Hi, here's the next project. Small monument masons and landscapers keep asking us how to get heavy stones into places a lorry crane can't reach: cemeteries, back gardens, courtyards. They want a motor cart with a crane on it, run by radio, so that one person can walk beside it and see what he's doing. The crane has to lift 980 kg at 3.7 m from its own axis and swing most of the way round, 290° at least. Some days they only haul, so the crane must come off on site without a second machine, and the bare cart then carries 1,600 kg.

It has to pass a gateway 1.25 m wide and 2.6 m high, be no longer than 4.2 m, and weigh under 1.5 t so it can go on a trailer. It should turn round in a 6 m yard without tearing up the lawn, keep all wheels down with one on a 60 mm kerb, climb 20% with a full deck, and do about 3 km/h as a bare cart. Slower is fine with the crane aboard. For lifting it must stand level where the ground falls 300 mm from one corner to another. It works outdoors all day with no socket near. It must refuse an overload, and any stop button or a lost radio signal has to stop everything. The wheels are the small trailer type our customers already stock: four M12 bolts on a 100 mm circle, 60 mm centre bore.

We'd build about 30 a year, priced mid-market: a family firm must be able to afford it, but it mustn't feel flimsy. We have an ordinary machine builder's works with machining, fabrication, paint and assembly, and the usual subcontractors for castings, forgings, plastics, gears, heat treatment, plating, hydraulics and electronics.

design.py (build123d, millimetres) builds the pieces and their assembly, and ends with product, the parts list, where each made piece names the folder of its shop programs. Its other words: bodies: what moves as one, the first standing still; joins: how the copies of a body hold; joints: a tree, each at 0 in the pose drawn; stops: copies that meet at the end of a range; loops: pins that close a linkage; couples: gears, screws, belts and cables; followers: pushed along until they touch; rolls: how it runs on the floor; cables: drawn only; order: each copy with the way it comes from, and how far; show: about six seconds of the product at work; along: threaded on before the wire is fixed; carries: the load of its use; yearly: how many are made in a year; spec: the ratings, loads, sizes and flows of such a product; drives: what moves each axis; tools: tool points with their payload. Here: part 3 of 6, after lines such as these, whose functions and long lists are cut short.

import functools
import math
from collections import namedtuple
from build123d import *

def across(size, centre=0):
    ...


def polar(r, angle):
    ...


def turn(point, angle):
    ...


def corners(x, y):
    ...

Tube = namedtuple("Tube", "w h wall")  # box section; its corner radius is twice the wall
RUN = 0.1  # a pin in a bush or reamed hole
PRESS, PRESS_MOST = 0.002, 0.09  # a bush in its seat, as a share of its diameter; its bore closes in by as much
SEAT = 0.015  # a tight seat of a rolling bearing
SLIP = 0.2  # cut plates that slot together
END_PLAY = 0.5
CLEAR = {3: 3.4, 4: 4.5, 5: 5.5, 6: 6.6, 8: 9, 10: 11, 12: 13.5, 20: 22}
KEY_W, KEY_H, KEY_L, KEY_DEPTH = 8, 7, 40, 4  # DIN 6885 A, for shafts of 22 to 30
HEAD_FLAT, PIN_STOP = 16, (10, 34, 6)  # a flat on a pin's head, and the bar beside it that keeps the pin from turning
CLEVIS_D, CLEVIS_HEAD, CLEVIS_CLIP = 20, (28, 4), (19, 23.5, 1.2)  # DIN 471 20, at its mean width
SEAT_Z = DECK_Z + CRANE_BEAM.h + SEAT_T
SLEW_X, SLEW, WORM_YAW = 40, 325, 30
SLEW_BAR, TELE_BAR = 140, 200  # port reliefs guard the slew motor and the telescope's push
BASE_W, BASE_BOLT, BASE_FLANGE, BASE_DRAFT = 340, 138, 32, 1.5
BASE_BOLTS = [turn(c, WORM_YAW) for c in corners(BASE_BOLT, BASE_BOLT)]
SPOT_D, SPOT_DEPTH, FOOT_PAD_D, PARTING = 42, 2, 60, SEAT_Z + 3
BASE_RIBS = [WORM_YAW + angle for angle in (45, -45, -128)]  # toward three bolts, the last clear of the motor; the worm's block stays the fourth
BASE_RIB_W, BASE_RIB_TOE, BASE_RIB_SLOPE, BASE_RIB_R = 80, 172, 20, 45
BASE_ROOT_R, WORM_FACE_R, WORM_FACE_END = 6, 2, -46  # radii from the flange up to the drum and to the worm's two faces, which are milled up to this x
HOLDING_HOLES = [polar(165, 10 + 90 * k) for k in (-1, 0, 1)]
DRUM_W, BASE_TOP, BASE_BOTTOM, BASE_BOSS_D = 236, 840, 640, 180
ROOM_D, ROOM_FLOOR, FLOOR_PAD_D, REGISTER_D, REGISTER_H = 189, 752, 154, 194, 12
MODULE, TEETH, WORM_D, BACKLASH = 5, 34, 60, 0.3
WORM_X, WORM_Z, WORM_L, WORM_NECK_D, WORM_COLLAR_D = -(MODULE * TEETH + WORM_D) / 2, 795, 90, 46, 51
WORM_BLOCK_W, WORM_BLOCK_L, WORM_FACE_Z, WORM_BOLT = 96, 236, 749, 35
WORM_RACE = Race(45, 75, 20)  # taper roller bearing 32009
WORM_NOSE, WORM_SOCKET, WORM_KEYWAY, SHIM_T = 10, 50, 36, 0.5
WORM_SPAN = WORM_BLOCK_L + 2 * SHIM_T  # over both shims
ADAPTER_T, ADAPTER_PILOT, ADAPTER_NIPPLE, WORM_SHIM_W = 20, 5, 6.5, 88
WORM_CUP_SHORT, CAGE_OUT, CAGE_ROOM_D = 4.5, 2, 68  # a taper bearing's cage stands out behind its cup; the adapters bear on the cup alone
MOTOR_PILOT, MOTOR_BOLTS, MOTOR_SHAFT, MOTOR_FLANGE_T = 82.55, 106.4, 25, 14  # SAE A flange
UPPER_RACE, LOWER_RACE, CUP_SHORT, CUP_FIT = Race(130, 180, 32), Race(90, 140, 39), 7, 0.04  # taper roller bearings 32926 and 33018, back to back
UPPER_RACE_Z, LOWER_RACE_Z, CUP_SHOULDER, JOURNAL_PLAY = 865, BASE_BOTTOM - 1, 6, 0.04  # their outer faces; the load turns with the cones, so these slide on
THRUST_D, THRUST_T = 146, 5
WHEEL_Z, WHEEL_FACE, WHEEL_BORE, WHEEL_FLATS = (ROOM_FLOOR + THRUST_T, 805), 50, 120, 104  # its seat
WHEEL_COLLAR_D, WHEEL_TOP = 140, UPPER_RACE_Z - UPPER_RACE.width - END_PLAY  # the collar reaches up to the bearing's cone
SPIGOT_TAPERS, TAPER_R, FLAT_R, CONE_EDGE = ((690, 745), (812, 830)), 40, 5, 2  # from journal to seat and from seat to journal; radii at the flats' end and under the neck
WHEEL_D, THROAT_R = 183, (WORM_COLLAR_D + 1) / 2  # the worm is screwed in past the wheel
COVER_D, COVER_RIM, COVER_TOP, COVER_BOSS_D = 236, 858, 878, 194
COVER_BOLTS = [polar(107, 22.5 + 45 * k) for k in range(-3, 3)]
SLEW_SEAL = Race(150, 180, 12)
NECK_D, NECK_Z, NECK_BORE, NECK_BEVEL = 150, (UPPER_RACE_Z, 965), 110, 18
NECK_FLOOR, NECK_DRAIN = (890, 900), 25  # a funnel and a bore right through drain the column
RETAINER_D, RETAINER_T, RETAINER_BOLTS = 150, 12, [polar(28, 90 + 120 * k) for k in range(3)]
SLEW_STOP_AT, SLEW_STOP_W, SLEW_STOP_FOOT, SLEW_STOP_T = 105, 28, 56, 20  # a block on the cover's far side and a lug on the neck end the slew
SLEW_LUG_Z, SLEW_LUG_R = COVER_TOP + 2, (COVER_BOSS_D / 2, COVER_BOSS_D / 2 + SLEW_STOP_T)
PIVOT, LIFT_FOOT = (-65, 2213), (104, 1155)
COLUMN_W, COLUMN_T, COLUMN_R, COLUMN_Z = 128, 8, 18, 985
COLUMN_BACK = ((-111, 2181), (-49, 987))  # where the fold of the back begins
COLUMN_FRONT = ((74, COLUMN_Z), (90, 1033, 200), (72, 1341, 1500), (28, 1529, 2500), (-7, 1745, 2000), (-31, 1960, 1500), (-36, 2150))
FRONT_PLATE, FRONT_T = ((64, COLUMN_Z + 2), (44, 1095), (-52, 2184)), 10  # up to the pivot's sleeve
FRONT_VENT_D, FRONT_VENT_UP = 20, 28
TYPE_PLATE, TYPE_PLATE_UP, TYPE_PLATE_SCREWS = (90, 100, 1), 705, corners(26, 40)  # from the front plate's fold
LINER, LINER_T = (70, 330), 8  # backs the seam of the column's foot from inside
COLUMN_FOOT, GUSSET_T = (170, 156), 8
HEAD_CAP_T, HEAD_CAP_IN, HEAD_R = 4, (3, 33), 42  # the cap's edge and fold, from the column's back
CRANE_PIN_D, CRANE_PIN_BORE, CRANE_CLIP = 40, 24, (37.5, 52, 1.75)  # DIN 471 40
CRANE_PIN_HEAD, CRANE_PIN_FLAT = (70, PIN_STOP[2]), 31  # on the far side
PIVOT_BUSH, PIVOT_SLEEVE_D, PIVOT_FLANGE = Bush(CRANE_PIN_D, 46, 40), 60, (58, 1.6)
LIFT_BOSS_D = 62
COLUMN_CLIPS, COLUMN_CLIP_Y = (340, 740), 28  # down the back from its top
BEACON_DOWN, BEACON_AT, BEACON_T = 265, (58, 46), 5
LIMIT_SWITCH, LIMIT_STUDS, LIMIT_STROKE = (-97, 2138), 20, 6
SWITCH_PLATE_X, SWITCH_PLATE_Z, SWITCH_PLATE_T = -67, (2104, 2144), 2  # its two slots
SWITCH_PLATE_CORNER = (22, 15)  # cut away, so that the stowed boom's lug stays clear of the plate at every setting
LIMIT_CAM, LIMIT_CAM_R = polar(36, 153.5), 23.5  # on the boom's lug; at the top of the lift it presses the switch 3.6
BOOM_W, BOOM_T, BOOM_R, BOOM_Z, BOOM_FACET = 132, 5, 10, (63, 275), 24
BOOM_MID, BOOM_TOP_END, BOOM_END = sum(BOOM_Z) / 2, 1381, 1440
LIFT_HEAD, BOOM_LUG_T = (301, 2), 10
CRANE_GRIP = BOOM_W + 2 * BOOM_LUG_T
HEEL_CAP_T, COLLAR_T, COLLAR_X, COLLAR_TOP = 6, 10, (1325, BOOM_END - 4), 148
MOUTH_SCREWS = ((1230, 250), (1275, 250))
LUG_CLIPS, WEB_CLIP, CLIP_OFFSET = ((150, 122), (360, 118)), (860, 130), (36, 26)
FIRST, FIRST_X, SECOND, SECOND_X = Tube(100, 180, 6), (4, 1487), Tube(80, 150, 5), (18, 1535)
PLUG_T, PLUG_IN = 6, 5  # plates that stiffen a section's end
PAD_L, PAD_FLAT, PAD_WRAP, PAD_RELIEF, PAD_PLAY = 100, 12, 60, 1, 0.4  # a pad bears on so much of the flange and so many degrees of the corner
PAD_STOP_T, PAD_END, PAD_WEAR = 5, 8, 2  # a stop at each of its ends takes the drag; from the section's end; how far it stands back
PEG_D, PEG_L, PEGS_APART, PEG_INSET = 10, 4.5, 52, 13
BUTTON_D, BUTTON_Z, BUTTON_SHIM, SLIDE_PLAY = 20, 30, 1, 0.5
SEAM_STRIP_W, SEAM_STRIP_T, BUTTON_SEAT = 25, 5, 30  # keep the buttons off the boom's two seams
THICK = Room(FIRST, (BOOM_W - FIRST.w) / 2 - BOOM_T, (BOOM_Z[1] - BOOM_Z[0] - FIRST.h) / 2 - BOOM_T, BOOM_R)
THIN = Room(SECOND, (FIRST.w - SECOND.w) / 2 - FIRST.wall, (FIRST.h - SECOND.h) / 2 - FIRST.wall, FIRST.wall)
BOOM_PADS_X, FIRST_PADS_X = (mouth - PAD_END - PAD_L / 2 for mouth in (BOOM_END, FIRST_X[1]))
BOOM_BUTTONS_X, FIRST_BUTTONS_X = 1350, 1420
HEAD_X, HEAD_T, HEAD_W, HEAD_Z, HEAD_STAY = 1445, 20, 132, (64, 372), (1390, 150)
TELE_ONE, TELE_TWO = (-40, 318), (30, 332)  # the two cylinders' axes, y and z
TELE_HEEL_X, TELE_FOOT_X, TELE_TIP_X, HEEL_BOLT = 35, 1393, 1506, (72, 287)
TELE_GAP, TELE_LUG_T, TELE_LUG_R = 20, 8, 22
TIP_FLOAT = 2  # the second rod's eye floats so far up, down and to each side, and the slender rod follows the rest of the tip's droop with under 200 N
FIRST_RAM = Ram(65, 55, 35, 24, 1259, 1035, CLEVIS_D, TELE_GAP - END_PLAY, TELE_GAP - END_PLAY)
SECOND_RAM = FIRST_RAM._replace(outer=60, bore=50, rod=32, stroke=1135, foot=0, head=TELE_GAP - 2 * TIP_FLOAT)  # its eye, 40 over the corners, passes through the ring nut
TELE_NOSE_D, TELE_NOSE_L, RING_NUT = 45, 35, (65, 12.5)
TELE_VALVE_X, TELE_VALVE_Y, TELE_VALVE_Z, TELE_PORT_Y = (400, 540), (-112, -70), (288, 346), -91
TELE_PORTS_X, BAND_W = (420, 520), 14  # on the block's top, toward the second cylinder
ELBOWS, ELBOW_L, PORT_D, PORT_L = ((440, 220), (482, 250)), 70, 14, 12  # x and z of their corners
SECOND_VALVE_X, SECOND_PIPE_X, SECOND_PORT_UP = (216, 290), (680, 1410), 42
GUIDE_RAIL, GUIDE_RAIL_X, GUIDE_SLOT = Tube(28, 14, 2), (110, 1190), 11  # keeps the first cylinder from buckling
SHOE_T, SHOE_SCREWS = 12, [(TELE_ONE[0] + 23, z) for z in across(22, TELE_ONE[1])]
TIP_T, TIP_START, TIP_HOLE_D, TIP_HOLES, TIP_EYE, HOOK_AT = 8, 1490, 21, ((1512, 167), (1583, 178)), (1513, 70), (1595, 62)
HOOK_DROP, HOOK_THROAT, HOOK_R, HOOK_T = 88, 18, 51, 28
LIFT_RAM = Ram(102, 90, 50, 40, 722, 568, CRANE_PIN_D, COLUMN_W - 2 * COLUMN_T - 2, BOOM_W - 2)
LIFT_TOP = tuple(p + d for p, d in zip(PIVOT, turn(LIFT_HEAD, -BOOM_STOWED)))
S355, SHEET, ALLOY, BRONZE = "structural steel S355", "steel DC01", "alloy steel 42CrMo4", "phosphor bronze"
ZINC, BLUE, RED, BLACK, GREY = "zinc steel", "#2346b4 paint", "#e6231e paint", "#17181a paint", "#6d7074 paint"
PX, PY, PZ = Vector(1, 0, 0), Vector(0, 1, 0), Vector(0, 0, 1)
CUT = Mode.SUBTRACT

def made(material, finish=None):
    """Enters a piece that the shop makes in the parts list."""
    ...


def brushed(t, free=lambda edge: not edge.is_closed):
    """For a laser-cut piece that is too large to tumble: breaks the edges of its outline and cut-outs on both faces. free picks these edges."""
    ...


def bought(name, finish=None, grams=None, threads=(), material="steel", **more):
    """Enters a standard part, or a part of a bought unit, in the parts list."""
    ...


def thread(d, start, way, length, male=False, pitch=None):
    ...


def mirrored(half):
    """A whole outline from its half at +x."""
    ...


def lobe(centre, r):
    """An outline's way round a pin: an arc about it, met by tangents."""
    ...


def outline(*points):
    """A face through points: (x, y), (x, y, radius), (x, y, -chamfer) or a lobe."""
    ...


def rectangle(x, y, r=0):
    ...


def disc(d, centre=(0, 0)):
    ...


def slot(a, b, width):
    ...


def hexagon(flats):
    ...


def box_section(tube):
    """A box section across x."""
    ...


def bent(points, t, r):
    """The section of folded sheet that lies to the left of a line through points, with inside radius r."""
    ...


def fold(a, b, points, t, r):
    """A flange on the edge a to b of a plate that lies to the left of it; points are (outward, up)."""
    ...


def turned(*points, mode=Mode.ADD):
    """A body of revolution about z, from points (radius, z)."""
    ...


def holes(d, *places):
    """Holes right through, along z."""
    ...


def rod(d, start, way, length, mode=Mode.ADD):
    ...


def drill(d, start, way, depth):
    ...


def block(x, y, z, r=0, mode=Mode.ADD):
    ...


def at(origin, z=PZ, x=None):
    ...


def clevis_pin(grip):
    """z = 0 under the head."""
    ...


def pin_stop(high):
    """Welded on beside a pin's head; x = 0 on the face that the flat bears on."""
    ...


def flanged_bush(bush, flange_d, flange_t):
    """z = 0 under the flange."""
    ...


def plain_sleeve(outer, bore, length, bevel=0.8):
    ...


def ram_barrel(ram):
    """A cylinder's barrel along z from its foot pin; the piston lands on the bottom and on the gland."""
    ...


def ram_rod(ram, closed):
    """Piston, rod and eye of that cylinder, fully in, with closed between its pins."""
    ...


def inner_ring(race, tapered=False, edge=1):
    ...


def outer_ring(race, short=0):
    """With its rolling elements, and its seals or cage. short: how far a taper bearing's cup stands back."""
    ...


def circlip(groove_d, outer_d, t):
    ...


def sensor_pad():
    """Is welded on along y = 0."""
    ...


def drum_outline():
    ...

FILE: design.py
def base_rib(angle):
    """Rises from the flange, and blends into the drum."""
    top = SEAT_Z + BASE_FLANGE
    with BuildPart() as rib:
        extrude(Pos(0, 0, PARTING) * drum_outline(), BASE_TOP - PARTING, taper=BASE_DRAFT)
        turned((0, top), (BASE_RIB_TOE, top), (0, top + BASE_RIB_TOE * math.tan(math.radians(BASE_RIB_SLOPE))))
        fillet(rib.edges(Select.NEW).filter_by(lambda edge: edge.center().Z > top + 1), BASE_RIB_R)
        extrude(Pos(0, 0, top) * Rot(0, 0, angle) * rectangle((0, BASE_W), across(BASE_RIB_W)), WORM_Z - top, taper=BASE_DRAFT, mode=Mode.INTERSECT)
    return rib.part


def base_outside(stock=0):
    """The base as it leaves the sand, with stock on the faces that are machined; it parts under the flange."""
    with BuildPart() as base:
        extrude(Pos(0, 0, PARTING) * Rot(0, 0, WORM_YAW) * rectangle(across(BASE_W), across(BASE_W), 32), SEAT_Z + BASE_FLANGE - PARTING, taper=BASE_DRAFT)
        extrude(Pos(0, 0, PARTING) * drum_outline(), BASE_TOP + stock - PARTING, taper=BASE_DRAFT)
        fillet(base.faces().filter_by(Plane.XY).sort_by(Axis.Z)[1].inner_wires()[0].edges(), BASE_ROOT_R)
        add([base_rib(angle) for angle in BASE_RIBS])
        extrude(Pos(0, 0, PARTING) * rectangle((WORM_X - WORM_BLOCK_W / 2 - 3, WORM_X + 70), across(WORM_BLOCK_L + 12), 8), BASE_TOP + stock - PARTING, taper=BASE_DRAFT)
        for d, low, places in ((BASE_BOSS_D, BASE_BOTTOM, [(0, 0)]), (FOOT_PAD_D, SEAT_Z, BASE_BOLTS)):
            for place in places:
                extrude(Pos(0, 0, PARTING) * -disc(d, place), PARTING - low + stock, taper=BASE_DRAFT)
    return base.part


def base_room(stock=0):
    """The cored rooms of the worm wheel and the lower bearing."""
    room, pad, floor = ROOM_D / 2, FLOOR_PAD_D / 2, ROOM_FLOOR + stock
    seat, shoulder, top = (LOWER_RACE.outer - CUP_FIT) / 2 - stock, LOWER_RACE.outer / 2 - CUP_SHOULDER, LOWER_RACE_Z + LOWER_RACE.width - stock
    with BuildPart() as core:
        turned((0, BASE_BOTTOM - stock), (seat, BASE_BOTTOM - stock), (seat, top), (shoulder, top), (shoulder, floor),
               (pad - 1, floor), (pad, ROOM_FLOOR - 3), (room - 3, ROOM_FLOOR - 3, 6), (room, BASE_TOP + stock), (0, BASE_TOP + stock))
    return core.part


def worm_relief(side):
    """The room before one of the worm's faces."""
    y = side * (WORM_BLOCK_L / 2 + 10)
    with BuildPart() as relief:
        extrude(Pos(0, 0, WORM_FACE_Z) * slot((WORM_X - WORM_BLOCK_W, y), (WORM_FACE_END, y), 20), BASE_TOP - WORM_FACE_Z)
        fillet(relief.faces().sort_by(Axis.Z)[0].edges(), WORM_FACE_R)
    return relief.part


@made("ductile iron", RED)
def make_slew_base():
    """Cast in EN-GJS-500-7."""
    with BuildPart() as base:
        add(base_outside())
        add(base_room(), mode=CUT)
        drill(REGISTER_D, (0, 0, BASE_TOP), -PZ, REGISTER_H + 1)
        holes(CLEAR[20], *BASE_BOLTS)
        holes(CLEAR[8], *HOLDING_HOLES)
        for x, y in BASE_BOLTS:
            drill(SPOT_D, (x, y, SEAT_Z + BASE_FLANGE), -PZ, SPOT_DEPTH)
        for x, y in COVER_BOLTS:
            drill(10, (x, y, BASE_TOP), -PZ, 26)
        drill(WORM_RACE.outer - SEAT, (WORM_X, -BASE_W / 2, WORM_Z), PY, BASE_W)
        for side in (-1, 1):
            face = side * WORM_BLOCK_L / 2
            add(worm_relief(side), mode=CUT)
            for x, z in corners(WORM_BOLT, WORM_BOLT):
                drill(8, (WORM_X + x, face, WORM_Z + z), -PY * side, 24)
    return base.part


@made(S355, GREY)
def make_slew_cover():
    bore, shoulder, low, seat = (UPPER_RACE.outer - CUP_FIT) / 2, UPPER_RACE.outer / 2 - CUP_SHOULDER, BASE_TOP - REGISTER_H, UPPER_RACE_Z - UPPER_RACE.width
    with BuildPart() as cover:
        turned((shoulder, low, -1), ((REGISTER_D - 0.1) / 2, low, -1), ((REGISTER_D - 0.1) / 2, BASE_TOP), (COVER_D / 2, BASE_TOP, -1), (COVER_D / 2, COVER_RIM, -2), (COVER_BOSS_D / 2, COVER_RIM),
               (COVER_BOSS_D / 2, COVER_TOP, -3), (bore, COVER_TOP, -0.8), (bore, seat), (shoulder, seat))
        holes(CLEAR[10], *COVER_BOLTS)
    return cover.part


@made(S355, GREY)
def make_slew_stop():
    half, foot, top = SLEW_STOP_W / 2, SLEW_STOP_FOOT / 2, SLEW_LUG_Z + SLEW_STOP_T
    with BuildPart() as stop:
        extrude(outline(*mirrored([(foot, COVER_RIM), (foot, COVER_RIM + 6), (half, SLEW_LUG_Z - 2, 4), (half, top, 2)])), SLEW_STOP_T)
    return stop.part


@made(S355, RED)
def make_slew_lug():
    """Along y from the slew axis. Each flank lies flat on the stop at an end of the slew, and bears the drive's full torque."""
    flank = [turn((-SLEW_STOP_W / 2 - 0.1, r), SLEW / 2 - 180) for r in (SLEW_LUG_R[0] - 4, SLEW_LUG_R[1])]
    with BuildPart() as lug:
        extrude(outline(*mirrored([(26, 60), (26, NECK_D / 2), (*flank[0], 4), (*flank[1], 2)])), SLEW_STOP_T)
        holes(NECK_D, (0, 0))
    return lug.part


UPPER_BEARING, LOWER_BEARING = "taper roller bearing 32926, 130 x 180 x 32", "taper roller bearing 33018, 90 x 140 x 39"


@bought(UPPER_BEARING, "steel", 1000)
def make_upper_bearing_cone():
    return inner_ring(UPPER_RACE, tapered=True, edge=CONE_EDGE)


@bought(UPPER_BEARING, "steel", 1400)
def make_upper_bearing_cup():
    return outer_ring(UPPER_RACE, CUP_SHORT)


@bought(LOWER_BEARING, "steel", 900)
def make_lower_bearing_cone():
    return inner_ring(LOWER_RACE, tapered=True, edge=CONE_EDGE)


@bought(LOWER_BEARING, "steel", 1300)
def make_lower_bearing_cup():
    return outer_ring(LOWER_RACE, CUP_SHORT)


@made("acetal (POM)", "white plastic")
def make_thrust_washer():
    """Carries the worm wheel's own weight."""
    with BuildPart() as washer:
        extrude(disc(THRUST_D), THRUST_T)
        holes(WHEEL_BORE + 1, (0, 0))
    return washer.part


def lip_seal(race):
    # Drawn as fitted: the lip, free about 1.5 smaller than the shaft, and its garter spring aren't modelled
    with BuildPart() as seal:
        turned((race.bore / 2, 2), (race.bore / 2 + 3, 0), (race.outer / 2, 0, -0.6), (race.outer / 2, race.width), (race.bore / 2 + 2, race.width), (race.bore / 2, race.width - 3))
    return seal.part


@bought("rotary shaft seal DIN 3760 150 x 180 x 12 NBR", "black rubber", 120, material="rubber NBR")
def make_slew_seal():
    return lip_seal(SLEW_SEAL)


def tooth_gap(high):
    """The worm wheel's gap on the -x axis, so far above the worm's plane: what the hob's section there sweeps as it rolls by."""
    pitch, lead, hob = MODULE * TEETH / 2, math.pi * MODULE, math.sqrt((WORM_D / 2 + 1.25 * MODULE) ** 2 - high ** 2)

    def reach(radius, side, out):
        """How far round the wheel a point of the hob's flank, out from its axis, comes at that radius."""
        flank = lead / 4 + BACKLASH / 2 - (math.hypot(out, high) - WORM_D / 2) * math.tan(math.radians(20)) - side * lead * math.atan2(high, out) / math.tau
        aside = math.sqrt(max(0, radius ** 2 - (WORM_X + out) ** 2))
        return math.degrees(flank / pitch + abs(math.asin(aside / radius) - aside / pitch))

    root = -WORM_X - hob
    radii = [root + (WHEEL_D / 2 + 4 - root) * (k / 7) ** 1.5 for k in range(8)]
    a, b = ([(*polar(r, 180 - side * max(reach(r, side, hob - (r - root) * k / 40) for k in range(41))), high) for r in radii] for side in (-1, 1))
    return Wire([Edge.make_spline(a), Edge.make_line(a[-1], b[-1]), Edge.make_spline(b[::-1]), Edge.make_line(b[0], a[0])])


@bought("worm wheel, module 5, 34 teeth, right hand, hobbed with its throat, CuAl10Fe5Ni5, bore 120 with two flats", BRONZE, 5100, material="bronze")
def make_worm_wheel():
    """z = 0 in the worm's plane. Its teeth lie on the worm along lines: 870 MPa when the motor stalls, and a thirtieth of that torque turns the load on level ground."""
    low, half, top = WHEEL_Z[0] - WORM_Z, WHEEL_FACE / 2, WHEEL_TOP - WORM_Z
    gap = Solid.make_loft([tooth_gap((half + 1) * k / 3) for k in range(-3, 4)])
    with BuildPart() as wheel:
        turned((0, low), (THRUST_D / 2, low), (THRUST_D / 2, -half), (WHEEL_D / 2, -half), (WHEEL_D / 2, half), (WHEEL_COLLAR_D / 2, half), (WHEEL_COLLAR_D / 2, top), (0, top))
        Torus(-WORM_X, THROAT_R, mode=CUT)
        add([Rot(0, 0, k * 360 / TEETH) * gap for k in range(TEETH)], mode=CUT)
        extrude(Rot(0, 0, WORM_YAW) * (disc(WHEEL_BORE) & rectangle(across(2 * WHEEL_BORE), across(WHEEL_FLATS))).face(), WHEEL_FACE, both=True, mode=CUT)
        drill(UPPER_RACE.bore + 1, (0, 0, top), -PZ, WHEEL_TOP - WHEEL_Z[1])
    return wheel.part


WORM_COLLARS = across(WORM_SPAN - 2 * (ADAPTER_PILOT + WORM_RACE.width))


def worm_blank():
    """Along z, about its middle, the motor at +z and the brake at -z."""
    journal, nose = (WORM_RACE.bore + SEAT) / 2, WORM_BLOCK_L / 2 + WORM_NOSE
    low, high = ([(journal, z), (WORM_COLLAR_D / 2, z), (WORM_COLLAR_D / 2, z - 8 * side), (WORM_NECK_D / 2, z - 8 * side), (WORM_NECK_D / 2, side * WORM_L / 2), (WORM_D / 2 + MODULE, side * WORM_L / 2)]
                 for side, z in zip((-1, 1), WORM_COLLARS))
    with BuildPart() as blank:
        turned((0, nose), (journal, nose, -1), *high, *reversed(low), (journal, -nose, -1), (0, -nose))
        for side in (-1, 1):
            drill(MOTOR_SHAFT, (0, 0, side * nose), -PZ * side, WORM_SOCKET)
    return blank.part


@made(ALLOY)
def make_worm():
    """One start, right-handed."""
    lead, flank, nose = math.pi * MODULE, math.tan(math.radians(20)), WORM_BLOCK_L / 2 + WORM_NOSE
    depths = (-1.25 * MODULE, MODULE + 1)
    groove = [(WORM_D / 2 + d, side * (lead / 4 + d * flank)) for side, ds in ((-1, depths), (1, depths[::-1])) for d in ds]
    one_turn = Solid.sweep(Plane.XZ * outline(*groove), Edge.make_helix(lead, lead, WORM_D / 2), is_frenet=True)
    with BuildPart() as worm:
        add(worm_blank())
        for k in range(-4, 4):
            add(Pos(0, 0, (k + 0.5) * lead) * one_turn, mode=CUT)
        for side in (-1, 1):
            block(sorted((0, side * (MOTOR_SHAFT / 2 + KEY_H - KEY_DEPTH + 0.3))), across(KEY_W), sorted((side * (nose - WORM_KEYWAY), side * nose)), mode=CUT)
    return worm.part

WORM_BEARING = "taper roller bearing 32009, 45 x 75 x 20"


@bought(WORM_BEARING, "steel", 150)
def make_worm_bearing_cone():
    return inner_ring(WORM_RACE, tapered=True)


@bought(WORM_BEARING, "steel", 190)
def make_worm_bearing_cup():
    return outer_ring(WORM_RACE, WORM_CUP_SHORT)


@made(SHEET)
def make_worm_shim():
    """Its thickness is chosen to set the bearings' preload."""
    with BuildPart() as shim:
        extrude(rectangle(across(WORM_SHIM_W), across(WORM_SHIM_W), 9), SHIM_T)
        holes(CLEAR[8], *corners(WORM_BOLT, WORM_BOLT))
        holes(WORM_RACE.outer + 1, (0, 0))
    return shim.part


def motor_flange(high, ear):
    return outline((high, high, 10), (-high, high, 10), lobe((-MOTOR_BOLTS / 2, 0), ear), (-high, -high, 10), (high, -high, 10), lobe((MOTOR_BOLTS / 2, 0), ear))


def adapter_outline():
    return motor_flange(WORM_SHIM_W / 2 + 1, 15)


@made(S355, RED)
def make_motor_adapter():
    """Its pilot stands in the bearing's bore, and so centres the motor or the brake on the worm. A nipple in its edge feeds the rollers."""
    with BuildPart() as adapter:
        extrude(adapter_outline(), ADAPTER_T)
        rod(WORM_RACE.outer - CUP_FIT, (0, 0, 0), -PZ, ADAPTER_PILOT)
        holes(CAGE_ROOM_D, (0, 0))
        drill(MOTOR_PILOT + 0.05, (0, 0, ADAPTER_T), -PZ, 7)
        holes(12, *((x, 0) for x in across(MOTOR_BOLTS)))
        holes(CLEAR[8], *corners(WORM_BOLT, WORM_BOLT))
        for x, y in corners(WORM_BOLT, WORM_BOLT):
            drill(14, (x, y, ADAPTER_T), -PZ, 9)
        drill(8, (0, WORM_SHIM_W / 2 + 1, ADAPTER_NIPPLE), -PY, WORM_SHIM_W / 2)
    return adapter.part


SLEW_MOTOR = f"orbital hydraulic motor 160 cm3, 300 N m at {SLEW_BAR} bar, SAE A flange, with multi-turn encoder, double counterbalance valve of {SLEW_BAR} bar and 3:1, and before it a shuttle valve for the brake"


@bought(SLEW_MOTOR, BLACK, 7000)
def make_slew_motor():
    with BuildPart() as motor:
        extrude(motor_flange(40, 13), MOTOR_FLANGE_T)
        turned((0, -6), (MOTOR_PILOT / 2, -6, -0.8), (MOTOR_PILOT / 2, 0), (39, 0), (39, 86), (37, 88), (39, 90), (39, 112), (37, 114), (39, 116), (39, 130, -4), (10, 130), (10, 136), (0, 136))
        block((-25, 40), (28, 92), (34, 110), 3)  # the valves, on the motor's ports
        holes(CLEAR[12], *((x, 0) for x in across(MOTOR_BOLTS)))
        drill(MOTOR_SHAFT + 0.1, (0, 0, -6), PZ, 20)
        drill(40.1, (0, 0, 9.95), PZ, 40.1)
    return motor.part


@bought(SLEW_MOTOR, "steel", 600)
def make_slew_motor_shaft():
    with BuildPart() as shaft:
        rod(MOTOR_SHAFT - 0.05, (0, 0, -50), PZ, 60)
        rod(40, (0, 0, 10), PZ, 40)
        block((0, MOTOR_SHAFT / 2 + KEY_H - KEY_DEPTH), across(KEY_W - 0.04), (-44, -12))
    return shaft.part


SLEW_BRAKE = "spring-applied multi-disc brake 100 N m, opened by 20 bar, SAE A flange, 25 mm shaft"


@bought(SLEW_BRAKE, BLACK, 3200)
def make_slew_brake():
    """Holds the worm whenever the slew motor is without pressure."""
    with BuildPart() as brake:
        extrude(motor_flange(40, 13), MOTOR_FLANGE_T)
        turned((0, -6), (MOTOR_PILOT / 2, -6, -0.8), (MOTOR_PILOT / 2, 0), (42, 0), (42, 80, -3), (0, 80))
        block(across(60), (0, 48), (40, 70))
        holes(CLEAR[12], *((x, 0) for x in across(MOTOR_BOLTS)))
        drill(MOTOR_SHAFT + 0.1, (0, 0, -6), PZ, 20)
        drill(40.1, (0, 0, 9.95), PZ, 40.1)
    return brake.part


@bought(SLEW_BRAKE, "steel", 600)
def make_slew_brake_shaft():
    return make_slew_motor_shaft()


def parallel_key(width, high, length):
    with BuildPart() as key:
        extrude(slot((0, (width - length) / 2), (0, (length - width) / 2), width), high)
    return key.part


def keyseat(origin, width, length):
    """The seat of a key, on a shaft along z, open toward +x."""
    extrude(Plane(Vector(origin), PY, PX) * slot((0, (width - length) / 2), (0, (length - width) / 2), width), 20, mode=CUT)


SPIGOT_END, FLAT_END = LOWER_RACE_Z + SHIM_T, WHEEL_Z[1] + FLAT_R + 1


def spigot_blank():
    """As turned, with the mouth of its drain."""
    lower, upper = ((race.bore - JOURNAL_PLAY) / 2 for race in (LOWER_RACE, UPPER_RACE))
    seat = (WHEEL_BORE - RUN) / 2
    tapers = [point for (low, high), (thin, thick) in zip(SPIGOT_TAPERS, ((lower, seat), (seat, upper))) for point in ((thin, low, TAPER_R), (thick, high, TAPER_R / 4))]
    with BuildPart() as blank:
        turned((0, SPIGOT_END), (lower, SPIGOT_END, -2), *tapers, (upper, NECK_Z[0], CONE_EDGE), (NECK_D / 2, NECK_Z[0], -1), (NECK_D / 2, NECK_Z[1], -NECK_BEVEL),
               (NECK_BORE / 2, NECK_Z[1]), (NECK_BORE / 2, NECK_FLOOR[1], 8), (NECK_DRAIN / 2, NECK_FLOOR[0]), (0, NECK_FLOOR[0]))
        drill(NECK_DRAIN, (0, 0, NECK_FLOOR[0]), -PZ, 10)
    return blank.part


@made(ALLOY, RED)
def make_spigot():
    """The column's foot: two journals and the worm wheel's seat, blended by tapers, and the neck, which is bevelled for a weld through its whole wall.
    It turns with the load, so its two flats lie where it isn't bent. The rated 38.3 kN m give 100 MPa at the lower taper and 180 at the upper one and under the neck."""
    flat = (WHEEL_FLATS - RUN) / 2
    with BuildPart() as spigot:
        add(spigot_blank())
        for side in (-1, 1):
            extrude(Plane.YZ * rectangle(sorted((side * flat, side * WHEEL_BORE)), (SPIGOT_TAPERS[0][0], FLAT_END), FLAT_R), WHEEL_BORE, both=True, mode=CUT)
        holes(NECK_DRAIN, (0, 0))
        for x, y in RETAINER_BOLTS:
            drill(12, (x, y, SPIGOT_END), PZ, 32)
    return spigot.part


@made(S355, ZINC)
def make_slew_retainer():
    """Draws both bearings together, and closes the base but for a narrow gap."""
    with BuildPart() as retainer:
        extrude(disc(RETAINER_D), RETAINER_T)
        holes(CLEAR[12], *RETAINER_BOLTS)
        holes(NECK_DRAIN, (0, 0))
    return retainer.part


@made(SHEET)
def make_slew_shim():
    """Its thickness is chosen to take the bearings' play out."""
    with BuildPart() as shim:
        extrude(disc(LOWER_RACE.bore - 4), SHIM_T)
        holes(CLEAR[12], *RETAINER_BOLTS)
        holes(NECK_DRAIN, (0, 0))
    return shim.part


# ---- Column


@made(S355, RED)
def make_column_foot():
    with BuildPart() as foot:
        extrude(rectangle(across(COLUMN_FOOT[0]), across(COLUMN_FOOT[1]), 12), COLUMN_Z - NECK_Z[1])
        holes(40, (0, 0))
    return foot.part


@made(S355, RED)
def make_neck_gusset():
    r = NECK_D / 2
    with BuildPart() as gusset:
        extrude(outline((r, NECK_Z[1]), (r, NECK_Z[1] - 62), (r + 5, NECK_Z[1] - 62), (r + 26, NECK_Z[1] - 6), (r + 26, NECK_Z[1])), GUSSET_T)
    return gusset.part


def above_foot(edge):
    return not edge.is_closed and edge.center().Y > COLUMN_BACK[1][1]


@made(S355, RED)
@brushed(COLUMN_T, above_foot)
def make_column_far_half():
    top, low = COLUMN_BACK
    out = COLUMN_R + COLUMN_T
    with BuildPart() as half:
        extrude(outline(top, low, (low[0] + 15, COLUMN_Z), *COLUMN_FRONT[:2], lobe(LIFT_FOOT, 36), *COLUMN_FRONT[2:], lobe(PIVOT, HEAD_R), (top[0] + 1, top[1] + 10)), COLUMN_T)
        fold(top, low, [(out, 0), (out, COLUMN_W / 2)], COLUMN_T, COLUMN_R)
        holes(PIVOT_SLEEVE_D + SLIP, PIVOT)
        holes(CRANE_PIN_D + 1, LIFT_FOOT)
        holes(4, *((SWITCH_PLATE_X, z) for z in SWITCH_PLATE_Z))
        down = (Vector(low) - Vector(top)).normalized()
        for run in COLUMN_CLIPS:
            drill(6, Vector(top) + down * run + down.cross(PZ) * out + PZ * (COLUMN_W / 2 - COLUMN_CLIP_Y), -down.cross(PZ), COLUMN_T)
    return half.part


@made(S355, RED)
@brushed(COLUMN_T, above_foot)
def make_column_near_half():
    with BuildPart() as half:
        mirror(make_column_far_half.blank(), about=Plane.XY)
    return half.part


def on_front(leg, up):
    """A place on the front plate's face, so far up its lower (0) or upper (1) leg, with z outward."""
    start, end = map(Vector, FRONT_PLATE[leg:leg + 2])
    way = (end - start).normalized()
    return at(start + way * up, way.cross(PZ), way)


@made(S355, RED)
@brushed(FRONT_T)
def make_column_front():
    with BuildPart() as front:
        extrude(bent(FRONT_PLATE, FRONT_T, 24), COLUMN_W / 2 - COLUMN_T, both=True)
        vent, plate = Plane(on_front(0, FRONT_VENT_UP)), Plane(on_front(1, TYPE_PLATE_UP))
        drill(FRONT_VENT_D, vent.origin, -vent.z_dir, FRONT_T)
        for place in TYPE_PLATE_SCREWS:
            drill(3, plate.from_local_coords(place), -plate.z_dir, FRONT_T)
    return front.part


@made(SHEET, ZINC)
def make_type_plate():
    with BuildPart() as plate:
        extrude(rectangle(across(TYPE_PLATE[0]), across(TYPE_PLATE[1]), 4), TYPE_PLATE[2])
        holes(CLEAR[3], *TYPE_PLATE_SCREWS)
    return plate.part


@made(S355, RED)
def make_stowed_pad():
    """Its sensor sees the boom's lug only when the boom is stowed."""
    return sensor_pad()


@made(S355, RED)
def make_column_liner():
    """Its top end tapers out."""
    half, long = LINER[0] / 2, LINER[1]
    with BuildPart() as liner:
        extrude(outline(*mirrored([(half, 0), (half, long - 70), (10, long, 5)])), LINER_T)
    return liner.part


@made(S355, RED)
def make_head_cap():
    """Keeps rain out of the column: it lies on the top edge of the back, and is folded up to the pivot's sleeve. x runs inward from the back, y up along it."""
    (edge, knee), out, r = HEAD_CAP_IN, COLUMN_R + COLUMN_T, PIVOT_SLEEVE_D / 2
    top, low = map(Vector, COLUMN_BACK)
    sleeve = (Vector(PIVOT) - top).rotate(Axis.Z, -(top - low).get_angle(PY)) + (out - knee, 0)
    rise = math.degrees(math.atan2(sleeve.Y, sleeve.X) + math.asin(r / sleeve.length))
    x, y = polar(math.sqrt(sleeve.length ** 2 - r ** 2), rise)
    with BuildPart() as cap:
        extrude(bent([(edge, 0), (knee, 0), (knee + x, y)], HEAD_CAP_T, 5), COLUMN_W / 2 - COLUMN_T, both=True)
        fillet(cap.edges().filter_by(Axis.Y).group_by(Axis.X)[0], out - edge - 1)
    return cap.part


@made(S355, RED)
def make_pivot_sleeve():
    """Bevelled for its two welds, which are dressed flush; the nipple feeds the room between both bushes."""
    with BuildPart() as sleeve:
        add(plain_sleeve(PIVOT_SLEEVE_D, PIVOT_BUSH.outer, COLUMN_W, bevel=4))
        drill(8, (PIVOT_SLEEVE_D / 2, 0, COLUMN_W / 2), -PX, PIVOT_SLEEVE_D / 2)
    return sleeve.part


@made(BRONZE)
def make_pivot_bush():
    return flanged_bush(PIVOT_BUSH, *PIVOT_FLANGE)


@made(S355, RED)
def make_lift_boss():
    return plain_sleeve(LIFT_BOSS_D, CRANE_PIN_D, (CRANE_GRIP - COLUMN_W) / 2)


@made(ALLOY, ZINC)
def make_crane_pin():
    """Hollow, with a circlip at its near end; z = 0 under the head, whose flat faces +x."""
    r, groove, (head, high), (root, _, t) = (CRANE_PIN_D - RUN) / 2, CRANE_GRIP + END_PLAY, CRANE_PIN_HEAD, CRANE_CLIP
    with BuildPart() as pin:
        turned((CRANE_PIN_BORE / 2, -high), (head / 2, -high, -1), (head / 2, 0), (r, 0), (r, groove), (root / 2, groove), (root / 2, groove + t + 0.1), (r, groove + t + 0.1), (r, groove + 7, -1), (CRANE_PIN_BORE / 2, groove + 7))
        block((CRANE_PIN_FLAT, head), across(head), (-high, 0), mode=CUT)
    return pin.part


@made(S355, RED)
def make_boss_stop():
    return pin_stop((CRANE_GRIP - COLUMN_W) / 2 + PIN_STOP[2])


@made(S355, RED)
def make_lug_stop():
    return pin_stop(PIN_STOP[2])


@bought("circlip DIN 471 40 x 1.75", "blackened steel", 7, material="spring steel", flexible=True)
def make_crane_circlip():
    return circlip(*CRANE_CLIP)


@made(S355, RED)
def make_beacon_bracket():
    """x away from the column's back."""
    with BuildPart() as bracket:
        extrude(outline((0, 6), lobe(BEACON_AT, 24), (0, 36)), BEACON_T)
        holes(CLEAR[8], BEACON_AT)
    return bracket.part


BEACON = "LED beacon 12 V 3 W"


@bought(BEACON, "black plastic", 70, [thread(8, (0, 0, 0), PZ, 15)], "PC")
def make_beacon_base():
    with BuildPart() as base:
        extrude(disc(50), 28)
        drill(8, (0, 0, 0), PZ, 15)
    return base.part


@bought(BEACON, "#0f9c55 plastic", 60, material="PC")
def make_beacon_lens():
    with BuildPart() as lens:
        turned((0, 28), (25, 28), (23, 98, 10), (0, 98))
    return lens.part


LIMIT = "limit switch with sprung plunger, opens after 2 of its 6 mm, 12 V 3 A, IP67"


@bought(LIMIT, "#3d5c9c plastic", 105, material="zinc")
def make_limit_switch():
    with BuildPart() as switch:
        block(across(30), across(42), (0, 16), 3)
        drill(9.1, (0, 21, 8), -PY, LIMIT_STROKE + 2)
        holes(CLEAR[4], *((0, y) for y in across(LIMIT_STUDS)))
    return switch.part


@bought(LIMIT, "steel", 5)
def make_limit_plunger():
    with BuildPart() as plunger:
        turned((0, -2), (4.5, -2), (4.5, 10, 4.4), (0, 10))
    return plunger.part


@made(SHEET, ZINC)
def make_switch_plate():
    """Carries the limit switch on two studs. Its slots let both slide 4 up or down, which sets where the lift ends."""
    (x, z), (low, high) = LIMIT_SWITCH, across(SWITCH_PLATE_Z[1] - SWITCH_PLATE_Z[0] + 32, sum(SWITCH_PLATE_Z) / 2)
    (inner, outer), (back, down) = across(28, SWITCH_PLATE_X), SWITCH_PLATE_CORNER
    with BuildPart() as plate:
        extrude(outline((inner, low, 8), (outer, low, 8), (outer, high - down, 8), (outer - back, high, 8), (x - 14, high, 3), (x - 14, z - 20, 3), (inner, z - 20, 3)), SWITCH_PLATE_T)
        holes(4, *((x, level) for level in across(LIMIT_STUDS, z)))
        for middle in SWITCH_PLATE_Z:
            extrude(slot(*((SWITCH_PLATE_X, level) for level in across(8, middle)), CLEAR[4]), SWITCH_PLATE_T, mode=CUT)
    return plate.part


@bought("STUD M4x25")
def make_switch_stud():
    """Self-clinching, flush with the plate's back."""
    with BuildPart() as stud:
        turned((0, 0), (2, 0), (2, 25, -0.48), (0, 25))
    return stud.part


@bought("hose clamp DIN 3016, 46 mm", "blackened steel", 25)
def make_hose_clamp():
    side, high = CLIP_OFFSET
    with BuildPart() as clamp:
        block(across(16), (-side, 8), (0, 3))
        rod(2 * high - 1, (-8, -side, high), PX, 16)
        drill(2 * high - 5, (-8, -side, high), PX, 16)
        holes(CLEAR[6], (0, 0))
    return clamp.part


LIFT_CYLINDER = "double-acting hydraulic cylinder 90/50 x 568, 250 bar, with counterbalance valve, pressure sensor and self-lubricating bushes in its eyes"


@bought(LIFT_CYLINDER, BLACK, 15500)
def make_lift_barrel():
    r = LIFT_RAM.outer / 2
    with BuildPart() as barrel:
        add(ram_barrel(LIFT_RAM))
        block((r - 4, r + 14), (5, 45), (60, 130), 3)
        rod(10, (r + 2, 25, 130), PZ, 400)
        rod(16, (r + 7, 15, 60), -PZ, 24)  # the pressure sensor
    return barrel.part


@bought(LIFT_CYLINDER, "chrome", 12500)
def make_lift_rod():
    return ram_rod(LIFT_RAM, math.dist(LIFT_FOOT, LIFT_TOP))


# ---- Boom


@made(S355, RED)
@brushed(BOOM_T)
def make_boom_far_half():
    out, wide = BOOM_R + BOOM_T, BOOM_W / 2
    low, high = BOOM_Z[0] + BOOM_FACET + 7, BOOM_Z[1] - out
    with BuildPart() as half:
        extrude(outline((0, low), (BOOM_END, low), (BOOM_END, low + 26, 10), (BOOM_TOP_END + 11, 196, 40), (BOOM_TOP_END, high - 8), (BOOM_TOP_END, high), (0, high)), BOOM_T)
        fold((BOOM_TOP_END, high), (0, high), [(out, 0), (out, wide)], BOOM_T, BOOM_R)
        fold((0, low), (BOOM_END, low), [(7, 0), (7 + BOOM_FACET, BOOM_FACET), (7 + BOOM_FACET, wide)], BOOM_T, BOOM_R)
        holes(PEG_D, (BOOM_BUTTONS_X, BOOM_MID - BUTTON_Z))
        holes(5, WEB_CLIP)
        holes(6, *MOUTH_SCREWS)
        for x in across(PEGS_APART, BOOM_PADS_X):
            drill(PEG_D, (x, BOOM_Z[0], wide - peg_lane(FIRST)), PY, BOOM_T)
    return half.part


@made(S355, RED)
@brushed(BOOM_T)
def make_boom_near_half():
    with BuildPart() as half:
        mirror(make_boom_far_half.blank(), about=Plane.XY)
    return half.part


@made(S355, RED)
def make_seam_strip():
    """Backs the boom's bottom seam, whose root stays under it; the first section's tail button runs on its top."""
    with BuildPart() as strip:
        block((0, BOOM_END), across(SEAM_STRIP_W), (0, SEAM_STRIP_T))
    return strip.part


@made(S355, RED)
def make_button_seat():
    """Is welded under the top seam, just inside the mouth, where the root has been ground flush."""
    with BuildPart() as seat:
        extrude(rectangle(across(BUTTON_SEAT), across(BUTTON_SEAT), 4), SEAM_STRIP_T)
        holes(PEG_D, (0, 0))
    return seat.part


@made(S355, RED)
@brushed(BOOM_LUG_T)
def make_boom_lug():
    with BuildPart() as lug:
        extrude(outline(lobe((0, 0), HEAD_R), (75, 8, 80), lobe(LIFT_HEAD, 38), (392, 42, 100), (483, 111, 100), (570, 178, 4), (20, 178, 8), (0, 100, 30), lobe(LIMIT_CAM, LIMIT_CAM_R)), BOOM_LUG_T)
        holes(CRANE_PIN_D, (0, 0), LIFT_HEAD)
        holes(6, *LUG_CLIPS)
    return lug.part


@made(S355, RED)
def make_heel_cap():
    wide, (low, high) = BOOM_W / 2 - 2, (BOOM_Z[0] + 2, BOOM_Z[1] - 2)
    with BuildPart() as cap:
        extrude(outline(*mirrored([(wide - BOOM_FACET + 1, low, 13), (wide, low + BOOM_FACET - 1, 13), (wide, high, 13)])), HEEL_CAP_T)
    return cap.part


@made(S355, RED)
def make_mouth_collar():
    wide, low = BOOM_W / 2 + 0.1, BOOM_Z[0] - 0.1
    half = [(wide, COLLAR_TOP), (wide, low + BOOM_FACET), (wide - BOOM_FACET, low)]
    with BuildPart() as collar:
        extrude(Plane.YZ.offset(COLLAR_X[0]) * bent(mirrored(half), COLLAR_T, BOOM_R + BOOM_T), COLLAR_X[1] - COLLAR_X[0])
        extrude(Plane.XZ * outline((COLLAR_X[1], COLLAR_TOP - 32), (COLLAR_X[1], COLLAR_TOP), (COLLAR_X[1] - 20, COLLAR_TOP)), BOOM_W, both=True, mode=CUT)
    return collar.part


@bought("weld-on C-rail DIN 3015 TS 14, 28 x 14 x 2, 1080 long", RED, 1100)
def make_guide_track():
    wide, high, wall = GUIDE_RAIL
    with BuildPart() as track:
        block(GUIDE_RAIL_X, across(wide), (0, high))
        block(GUIDE_RAIL_X, across(wide - 2 * wall), (wall, high - wall), mode=CUT)
        block(GUIDE_RAIL_X, across(GUIDE_SLOT), (wall, high), mode=CUT)
    return track.part


@made("acetal (POM)", "black plastic")
def make_guide_shoe():
    """On the first cylinder's gland, in y and z of the boom. Its foot runs in the track and halves the length that can buckle."""
    foot, neck, inner = GUIDE_RAIL.w / 2 - GUIDE_RAIL.wall - SLIDE_PLAY, GUIDE_SLOT / 2 - SLIDE_PLAY, TELE_ONE[0] + FIRST_RAM.rod / 2 + 1
    low, high = across(GUIDE_RAIL.h - 2 * GUIDE_RAIL.wall - 2 * SLIDE_PLAY, BOOM_Z[1] + GUIDE_RAIL.h / 2)
    bottom, top = across(38, TELE_ONE[1])
    with BuildPart() as shoe:
        extrude(outline((foot, low, 1), (foot, high, 1), (neck, high), (neck, bottom + 6, 10), (-8, top, 5), (inner, top, 2), (inner, bottom, 2), (-neck, high + 6, 3),
                        (-neck, high), (-foot, high, 1), (-foot, low, 1)), SHOE_T)
        holes(CLEAR[5], *SHOE_SCREWS)
    return shoe.part


def tip_slot():
    return slot(*((TELE_TIP_X, z) for z in across(2 * TIP_FLOAT, TELE_TWO[1])), CLEVIS_D + SLIP)


def tele_lug(pin, *points, opening=None):
    with BuildPart() as lug:
        extrude(outline(*points, lobe(pin, TELE_LUG_R)), TELE_LUG_T)
        extrude(opening or disc(CLEVIS_D, pin), TELE_LUG_T, mode=CUT)
    return lug.part


@made(S355, RED)
def make_heel_lug():
    under_rod = TELE_ONE[1] - FIRST_RAM.rod / 2 - 1.5
    with BuildPart() as lug:
        add(tele_lug((TELE_HEEL_X, TELE_ONE[1]), (2, BOOM_Z[1]), (105, BOOM_Z[1]), (94, under_rod, 8), (TELE_HEEL_X + TELE_LUG_R, under_rod, 2)))
        holes(8, HEEL_BOLT)
    return lug.part


@made(S355, BLACK)
def make_head_lug():
    """Stands on the first section's top, and stays the head."""
    top = BOOM_MID + FIRST.h / 2
    return tele_lug((TELE_FOOT_X, TELE_ONE[1]), (HEAD_STAY[0], top), (HEAD_X, top), (HEAD_X, TELE_ONE[1] + 40))


def head_stay():
    """The part of a stay that lies on the first section's web."""
    x, low = HEAD_STAY
    return (x, BOOM_MID + FIRST.h / 2), (x, low + 50, 10), (x + 30, low, 10), (HEAD_X, low)


@made(S355, BLACK)
def make_head_cheek():
    return tele_lug((TELE_FOOT_X, TELE_ONE[1]), *head_stay(), (HEAD_X, TELE_ONE[1] + 40))


@made(S355, BLACK)
def make_head_gusset():
    top = TELE_TWO[1] - SECOND_RAM.outer / 2
    with BuildPart() as gusset:
        extrude(outline(*head_stay(), (HEAD_X, top), (HEAD_X - 15, top)), TELE_LUG_T)
    return gusset.part


@made(S355, BLACK)
def make_tip_lug():
    """Hooks over the second section's end, and is welded to its top and its plug."""
    top, end = BOOM_MID + SECOND.h / 2, SECOND_X[1]
    return tele_lug((TELE_TIP_X, TELE_TWO[1]), (TIP_START + 2, top), (end, top), (end, top - 60), (end + 12, top - 60, 4), (end + 38, top, 20), opening=tip_slot())


def peg_lane(tube):
    return tube.w / 2 - 2 * tube.wall - PEG_INSET


def slide_seats(tube, pads_x, buttons_x, up):
    """The places of a section's slides: two pads on the corners of the loaded flange, which is the top at a tail (up = 1) and the bottom at a mouth,
    and a button on each other wall, as a point on its outside and the way out. The slides of tail and mouth pass each other."""
    buttons = [(Vector(buttons_x, side * tube.w / 2, up * BUTTON_Z), PY * side) for side in (-1, 1)]
    return [at((pads_x, 0, 0), PZ * up, PX * side * up) for side in (-1, 1)], [*buttons, (Vector(buttons_x, 0, -up * tube.h / 2), -PZ * up)]


FIRST_TAIL, SECOND_TAIL = (slide_seats(tube, x[0] + PAD_END + PAD_L / 2, x[0] + PAD_L - BUTTON_D, 1) for tube, x in ((FIRST, FIRST_X), (SECOND, SECOND_X)))
FIRST_MOUTH = slide_seats(FIRST, FIRST_PADS_X, FIRST_BUTTONS_X, -1)
BOOM_MOUTH = slide_seats(Tube(BOOM_W, BOOM_Z[1] - BOOM_Z[0], BOOM_T), BOOM_PADS_X, BOOM_BUTTONS_X, -1)


def boom_section(tube, x, *seats):
    """Each of seats comes with the section that its pads wrap."""
    with BuildPart() as section:
        extrude(Pos(x[0], 0, 0) * box_section(tube), x[1] - x[0])
        for (pads, buttons), wrapped in seats:
            pegs = [((pad * Pos(dx, peg_lane(wrapped), tube.h / 2)).position, Plane(pad).z_dir) for pad in pads for dx in across(PEGS_APART)]
            for point, out in buttons + pegs:
                drill(PEG_D, point, -out, tube.wall)
    return section.part


@made(S355, BLACK)
def make_first_extension():
    return boom_section(FIRST, FIRST_X, (FIRST_TAIL, FIRST), (FIRST_MOUTH, SECOND))


@made(S355, BLACK)
def make_second_extension():
    with BuildPart() as section:
        add(boom_section(SECOND, SECOND_X, (SECOND_TAIL, SECOND)))
        drill(TIP_HOLE_D, (TIP_HOLES[0][0], -SECOND.w / 2, TIP_HOLES[0][1] - BOOM_MID), PY, SECOND.w)
    return section.part


def section_plug(tube):
    with BuildPart() as plug:
        extrude(rectangle(across(tube.w - 2 * tube.wall - 2 * SLIP), across(tube.h - 2 * tube.wall - 2 * SLIP), tube.wall), PLUG_T)
        holes(30, (0, 0))
    return plug.part


@made(S355, BLACK)
def make_first_plug():
    return section_plug(FIRST)


@made(S355, BLACK)
def make_second_plug():
    return section_plug(SECOND)


@made(S355, BLACK)
@brushed(HEAD_T)
def make_extension_head():
    with BuildPart() as head:
        extrude(rectangle(across(HEAD_W), HEAD_Z, 20), HEAD_T)
        block(across(FIRST.w + 2 * SLIP), across(FIRST.h + 2 * SLIP, BOOM_MID), (0, HEAD_T), 2 * FIRST.wall, CUT)
        holes(TELE_NOSE_D + 0.5, TELE_TWO)
    return head.part


@made(S355, BLACK)
@brushed(TIP_T)
def make_tip_cheek():
    pin = (TELE_TIP_X, TELE_TWO[1])
    with BuildPart() as cheek:
        extrude(outline((TIP_START, 96, 8), lobe(TIP_EYE, 23), (1555, 68, 20), lobe(HOOK_AT, 24), (1604, 250, 12), (1542, 262, 15), lobe(pin, TELE_LUG_R), (TIP_START, 262, 20)), TIP_T)
        extrude(tip_slot(), TIP_T, mode=CUT)
        holes(CLEVIS_D, HOOK_AT)
        holes(TIP_HOLE_D, *TIP_HOLES)
        holes(26, TIP_EYE)
    return cheek.part


INNER_FACET = BOOM_FACET - BOOM_T * (2 - math.sqrt(2))


def corner_gap(room, mouth, play, relief=0, facet=0):
    """The gap between a section's upper corner at +y and the corner of the room round it, less play on the side that slides, which at a mouth is the inner one."""
    tube, (inside, outside) = room.tube, (play, 0) if mouth else (0, play)
    y0, z0, r0 = tube.w / 2 + inside, tube.h / 2 + inside, 2 * tube.wall + inside
    y1, z1, r1 = tube.w / 2 + room.beside - outside, tube.h / 2 + room.above - outside, room.r - outside
    start, low = peg_lane(tube) - PEG_D / 2 - 1, tube.h / 2 - 3 * tube.wall
    under = [(start, z0 + relief), (y0 - r0 - PAD_FLAT, z0)] if relief and mouth else [(start, z0)]
    over = [(y1 - r1 - PAD_FLAT, z1), (start, z1 - relief)] if relief and not mouth else [(start, z1)]
    corner = [(y1, z1 - facet, r1), (y1 - facet, z1, r1)] if facet else [(y1, z1, r1)]
    return outline(*under, (y0, z0, r0), (y0, low), (y1, low), *corner, *over)


def wear_pad(room, mouth=False, facet=0):
    """Cradles a corner, and so bears on the web. A tail pad is pegged to the inner section and a mouth pad to the outer one.
    The play of two opposite pads takes up all that the stock tubes stray. The face that slides is relieved over the middle of the flange."""
    tube, (up, out) = room.tube, polar(1, PAD_WRAP)
    low, top, side = tube.h / 2 - 2 * tube.wall * (1 - up), tube.h / 2 + room.above, tube.w / 2 + room.beside
    wrap = rectangle((0, side if mouth else side - room.r + (room.r - PAD_PLAY) * out), (low, top))
    with BuildPart() as pad:
        extrude(Plane.YZ * (corner_gap(room, mouth, PAD_PLAY, PAD_RELIEF, facet) & wrap).face(), PAD_L / 2, both=True)
        for x in across(PEGS_APART):
            rod(PEG_D + PRESS_MOST, (x, peg_lane(tube), top if mouth else tube.h / 2), PZ if mouth else -PZ, PEG_L)
    return pad.part


def pad_stop(room, mouth=False, facet=0):
    """Covers a pad's end but for what may wear off it, and is welded on its other side."""
    tube = room.tube
    upper = rectangle((0, tube.w), (tube.h / 2 - tube.wall / 2, tube.h))
    with BuildPart() as stop:
        extrude(Plane.YZ * (corner_gap(room, mouth, PAD_WEAR, facet=facet) & upper).face(), PAD_STOP_T / 2, both=True)
    return stop.part


def wear_button(gap):
    """z = 0 on its shim ring, which is chosen to set the play and changed to take up wear."""
    peg, deep, high = (PEG_D + PRESS_MOST) / 2, PEG_L + BUTTON_SHIM, gap - SLIDE_PLAY - BUTTON_SHIM
    with BuildPart() as button:
        turned((0, -deep), (peg, -deep, -0.5), (peg, 0), (BUTTON_D / 2, 0), (BUTTON_D / 2, high, -1), (0, high))
    return button.part


@made("PA6", "white plastic")
def make_thick_pad():
    return wear_pad(THICK)


@made("PA6", "white plastic")
def make_thick_mouth_pad():
    return wear_pad(THICK, mouth=True, facet=INNER_FACET)


@made("PA6", "white plastic")
def make_thin_pad():
    return wear_pad(THIN)


@made("PA6", "white plastic")
def make_thin_mouth_pad():
    return wear_pad(THIN, mouth=True)


@made(S355, BLACK)
def make_thick_stop():
    return pad_stop(THICK)


@made(S355, RED)
def make_thick_mouth_stop():
    return pad_stop(THICK, mouth=True, facet=INNER_FACET)


@made(S355, BLACK)
def make_thin_stop():
    return pad_stop(THIN)


@made(S355, BLACK)
def make_thin_mouth_stop():
    return pad_stop(THIN, mouth=True)


@made("PA6", "white plastic")
def make_thick_button():
    return wear_button(THICK.beside)


@made("PA6", "white plastic")
def make_thin_button():
    return wear_button(THIN.beside)


@made("PA6", "white plastic")
def make_seam_button():
    return wear_button(THICK.above - SEAM_STRIP_T)


@made("PA6", "white plastic")
def make_flange_button():
    return wear_button(THIN.above)


@bought("shim ring DIN 988 11 x 17 x 1", "steel", 1)
def make_button_shim():
    with BuildPart() as ring:
        extrude(disc(17), BUTTON_SHIM)
        holes(11, (0, 0))
    return ring.part


@made(ALLOY, ZINC)
def make_clevis_pin():
    return clevis_pin(TELE_GAP + 2 * TELE_LUG_T)


@made(ALLOY, ZINC)
def make_hook_pin():
    return clevis_pin(SECOND.w + 2 * TIP_T)


@bought("circlip DIN 471 20 x 1.2", "blackened steel", 1.5, material="spring steel", flexible=True)
def make_clevis_circlip():
    return circlip(*CLEVIS_CLIP)


FIRST_CYLINDER = "double-acting hydraulic cylinder 55/35 x 1035, 250 bar, with a block of load-holding and sequence valves, and ports for a second cylinder"
SECOND_CYLINDER = "double-acting hydraulic cylinder 50/32 x 1135, 250 bar, nose mounted, with double load-holding valve and pipe"
SECOND_BARREL = at((HEAD_X - SECOND_RAM.length, *TELE_TWO), PX, -PZ)


def on_first_barrel(x, y, z):
    """A point of the boom, for the first cylinder."""
    return z - TELE_ONE[1], y - TELE_ONE[0], TELE_FOOT_X - x


SHOE_HOLES = [on_first_barrel(TELE_FOOT_X - FIRST_RAM.length, *place) for place in SHOE_SCREWS]
ELBOW_PORTS = [on_first_barrel(x, TELE_PORT_Y, TELE_VALVE_Z[0]) for x, _ in ELBOWS]
ELBOW_THREAD = [thread(PORT_D, (0, 0, 0), PZ, PORT_L - 2, male=True, pitch=1.5)]


@bought(FIRST_CYLINDER, BLACK, 12200, [*(thread(5, hole, -PZ, 12) for hole in SHOE_HOLES), *(thread(PORT_D, port, PX, PORT_L, pitch=1.5) for port in ELBOW_PORTS)])
def make_first_barrel():
    """z runs from the boom's head toward its heel, x up."""
    (low, near, far_end), (top, far, near_end) = (on_first_barrel(*corner) for corner in zip(TELE_VALVE_X, TELE_VALVE_Y, TELE_VALVE_Z))
    r = FIRST_RAM.outer / 2
    with BuildPart() as barrel:
        add(ram_barrel(FIRST_RAM))
        block((low, top), (near, far), (near_end, far_end), 3)
        for port, valve in ((70, near_end + 45), (FIRST_RAM.length - 60, far_end - 45)):
            rod(10, (r + 11, 0, min(port, valve)), PZ, abs(port - valve))
            rod(22, (r - 3, 0, port), PX, 25)
            rod(16, (r + 11, 8, valve), -PY, 52)
            rod(16, (top, -38, valve), PX, r + 19 - top)
        for x in TELE_PORTS_X:
            extrude(Plane(on_first_barrel(x, TELE_PORT_Y, TELE_VALVE_Z[1]), z_dir=PX) * hexagon(17), 14)
        for x in across(100, sum(TELE_VALVE_X) / 2):
            extrude(Plane(on_first_barrel(x, TELE_VALVE_Y[0], TELE_VALVE_Z[1] - 14), z_dir=-PY) * hexagon(13), 6)
        for z in (near_end - BAND_W, far_end):  # two bands strap the block to the barrel
            rod(2 * r + 4, (0, 0, z), PZ, BAND_W)
            block(across(40), (near + 6, 1 - r), (z, z + BAND_W), 4)
        drill(FIRST_RAM.bore, (0, 0, near_end - BAND_W), PZ, far_end - near_end + 2 * BAND_W)
        for hole in SHOE_HOLES:
            drill(5, hole, -PZ, 12)
        for port in ELBOW_PORTS:
            drill(PORT_D, port, PX, PORT_L)
    return barrel.part


@bought(FIRST_CYLINDER, "chrome", 9000)
def make_first_rod():
    return ram_rod(FIRST_RAM, TELE_FOOT_X - TELE_HEEL_X)

def valve_elbow(drop):
    """Hangs from z = 0, with its hose's ferrule toward +x."""
    with BuildPart() as elbow:
        extrude(hexagon(19), -12)
        rod(PORT_D, (0, 0, PORT_L - 2), -PZ, drop + PORT_L - 2)
        block(across(18), across(18), across(18, -drop), 4)
        extrude(Plane.YZ.offset(9) * Pos(0, -drop) * hexagon(17), 18)
        rod(16, (9, 0, -drop), PX, ELBOW_L - 9)
    return elbow.part


@bought("long adjustable elbow M14 x 1.5 with hose ferrule", ZINC, 130, ELBOW_THREAD)
def make_long_elbow():
    return valve_elbow(TELE_VALVE_Z[0] - ELBOWS[0][1])


@bought("adjustable elbow M14 x 1.5 with hose ferrule", ZINC, 110, ELBOW_THREAD)
def make_short_elbow():
    return valve_elbow(TELE_VALVE_Z[0] - ELBOWS[1][1])


@bought(SECOND_CYLINDER, BLACK, 10200, [thread(TELE_NOSE_D, (0, 0, SECOND_RAM.length), PZ, TELE_NOSE_L, male=True, pitch=1.5)])
def make_second_barrel():
    """z runs toward the boom's tip, x down. The valve sits on the foot's port, and the pipe leads to the gland's."""
    r = SECOND_RAM.outer / 2
    valve, (inlet, port) = ([x - SECOND_BARREL.position.X for x in span] for span in (SECOND_VALVE_X, SECOND_PIPE_X))
    with BuildPart() as barrel:
        add(ram_barrel(SECOND_RAM))
        rod(TELE_NOSE_D, (0, 0, SECOND_RAM.length), PZ, TELE_NOSE_L)
        drill(SECOND_RAM.rod + 0.1, (0, 0, SECOND_RAM.length), PZ, TELE_NOSE_L)
        block((-SECOND_PORT_UP - 14, 3 - r), across(34), valve, 3)
        rod(10, (-SECOND_PORT_UP, 0, inlet), PZ, port - inlet)
        for z in (inlet + 11, port):
            rod(22, (3 - r, 0, z), -PX, 25)
    return barrel.part


@bought(SECOND_CYLINDER, "chrome", 8300)
def make_second_rod():
    return ram_rod(SECOND_RAM, SECOND_RAM.length + TELE_TIP_X - HEAD_X)


@bought("self-locking ring nut GUK M45 x 1.5", ZINC, 140, [thread(TELE_NOSE_D, (0, 0, 0), PZ, RING_NUT[1], pitch=1.5)])
def make_ring_nut():
    with BuildPart() as nut:
        extrude(disc(RING_NUT[0]), RING_NUT[1])
        holes(TELE_NOSE_D, (0, 0))
        with PolarLocations(RING_NUT[0] / 2, 4):
            Box(5, 6, 30, mode=CUT)
    return nut.part


@bought("latching load hook with cross head, 3.15 t, grade 80", "#c8281e paint", 1900)
def make_hook():
    """Hangs along -y from its pin. With the boom in and level the limiter allows 2.4 t."""
    # Its sprung latch isn't drawn
    bowl, wide = (0, -HOOK_DROP), SECOND.w - 4
    with BuildPart() as hook:
        extrude(outline((14, -8), (-14, -8), (-22, -36, 20), lobe(bowl, HOOK_R), (48, -56, 5), (34, -54), (14, -30)), HOOK_T / 2, both=True)
        extrude(outline(lobe(bowl, HOOK_THROAT), (36, -53), (13, -31), (-3, -52, 12)), HOOK_T / 2, both=True, mode=CUT)
        rod(40, (0, 0, -wide / 2), PZ, wide)
        holes(CLEVIS_D + 1, (0, 0))
    return hook.part
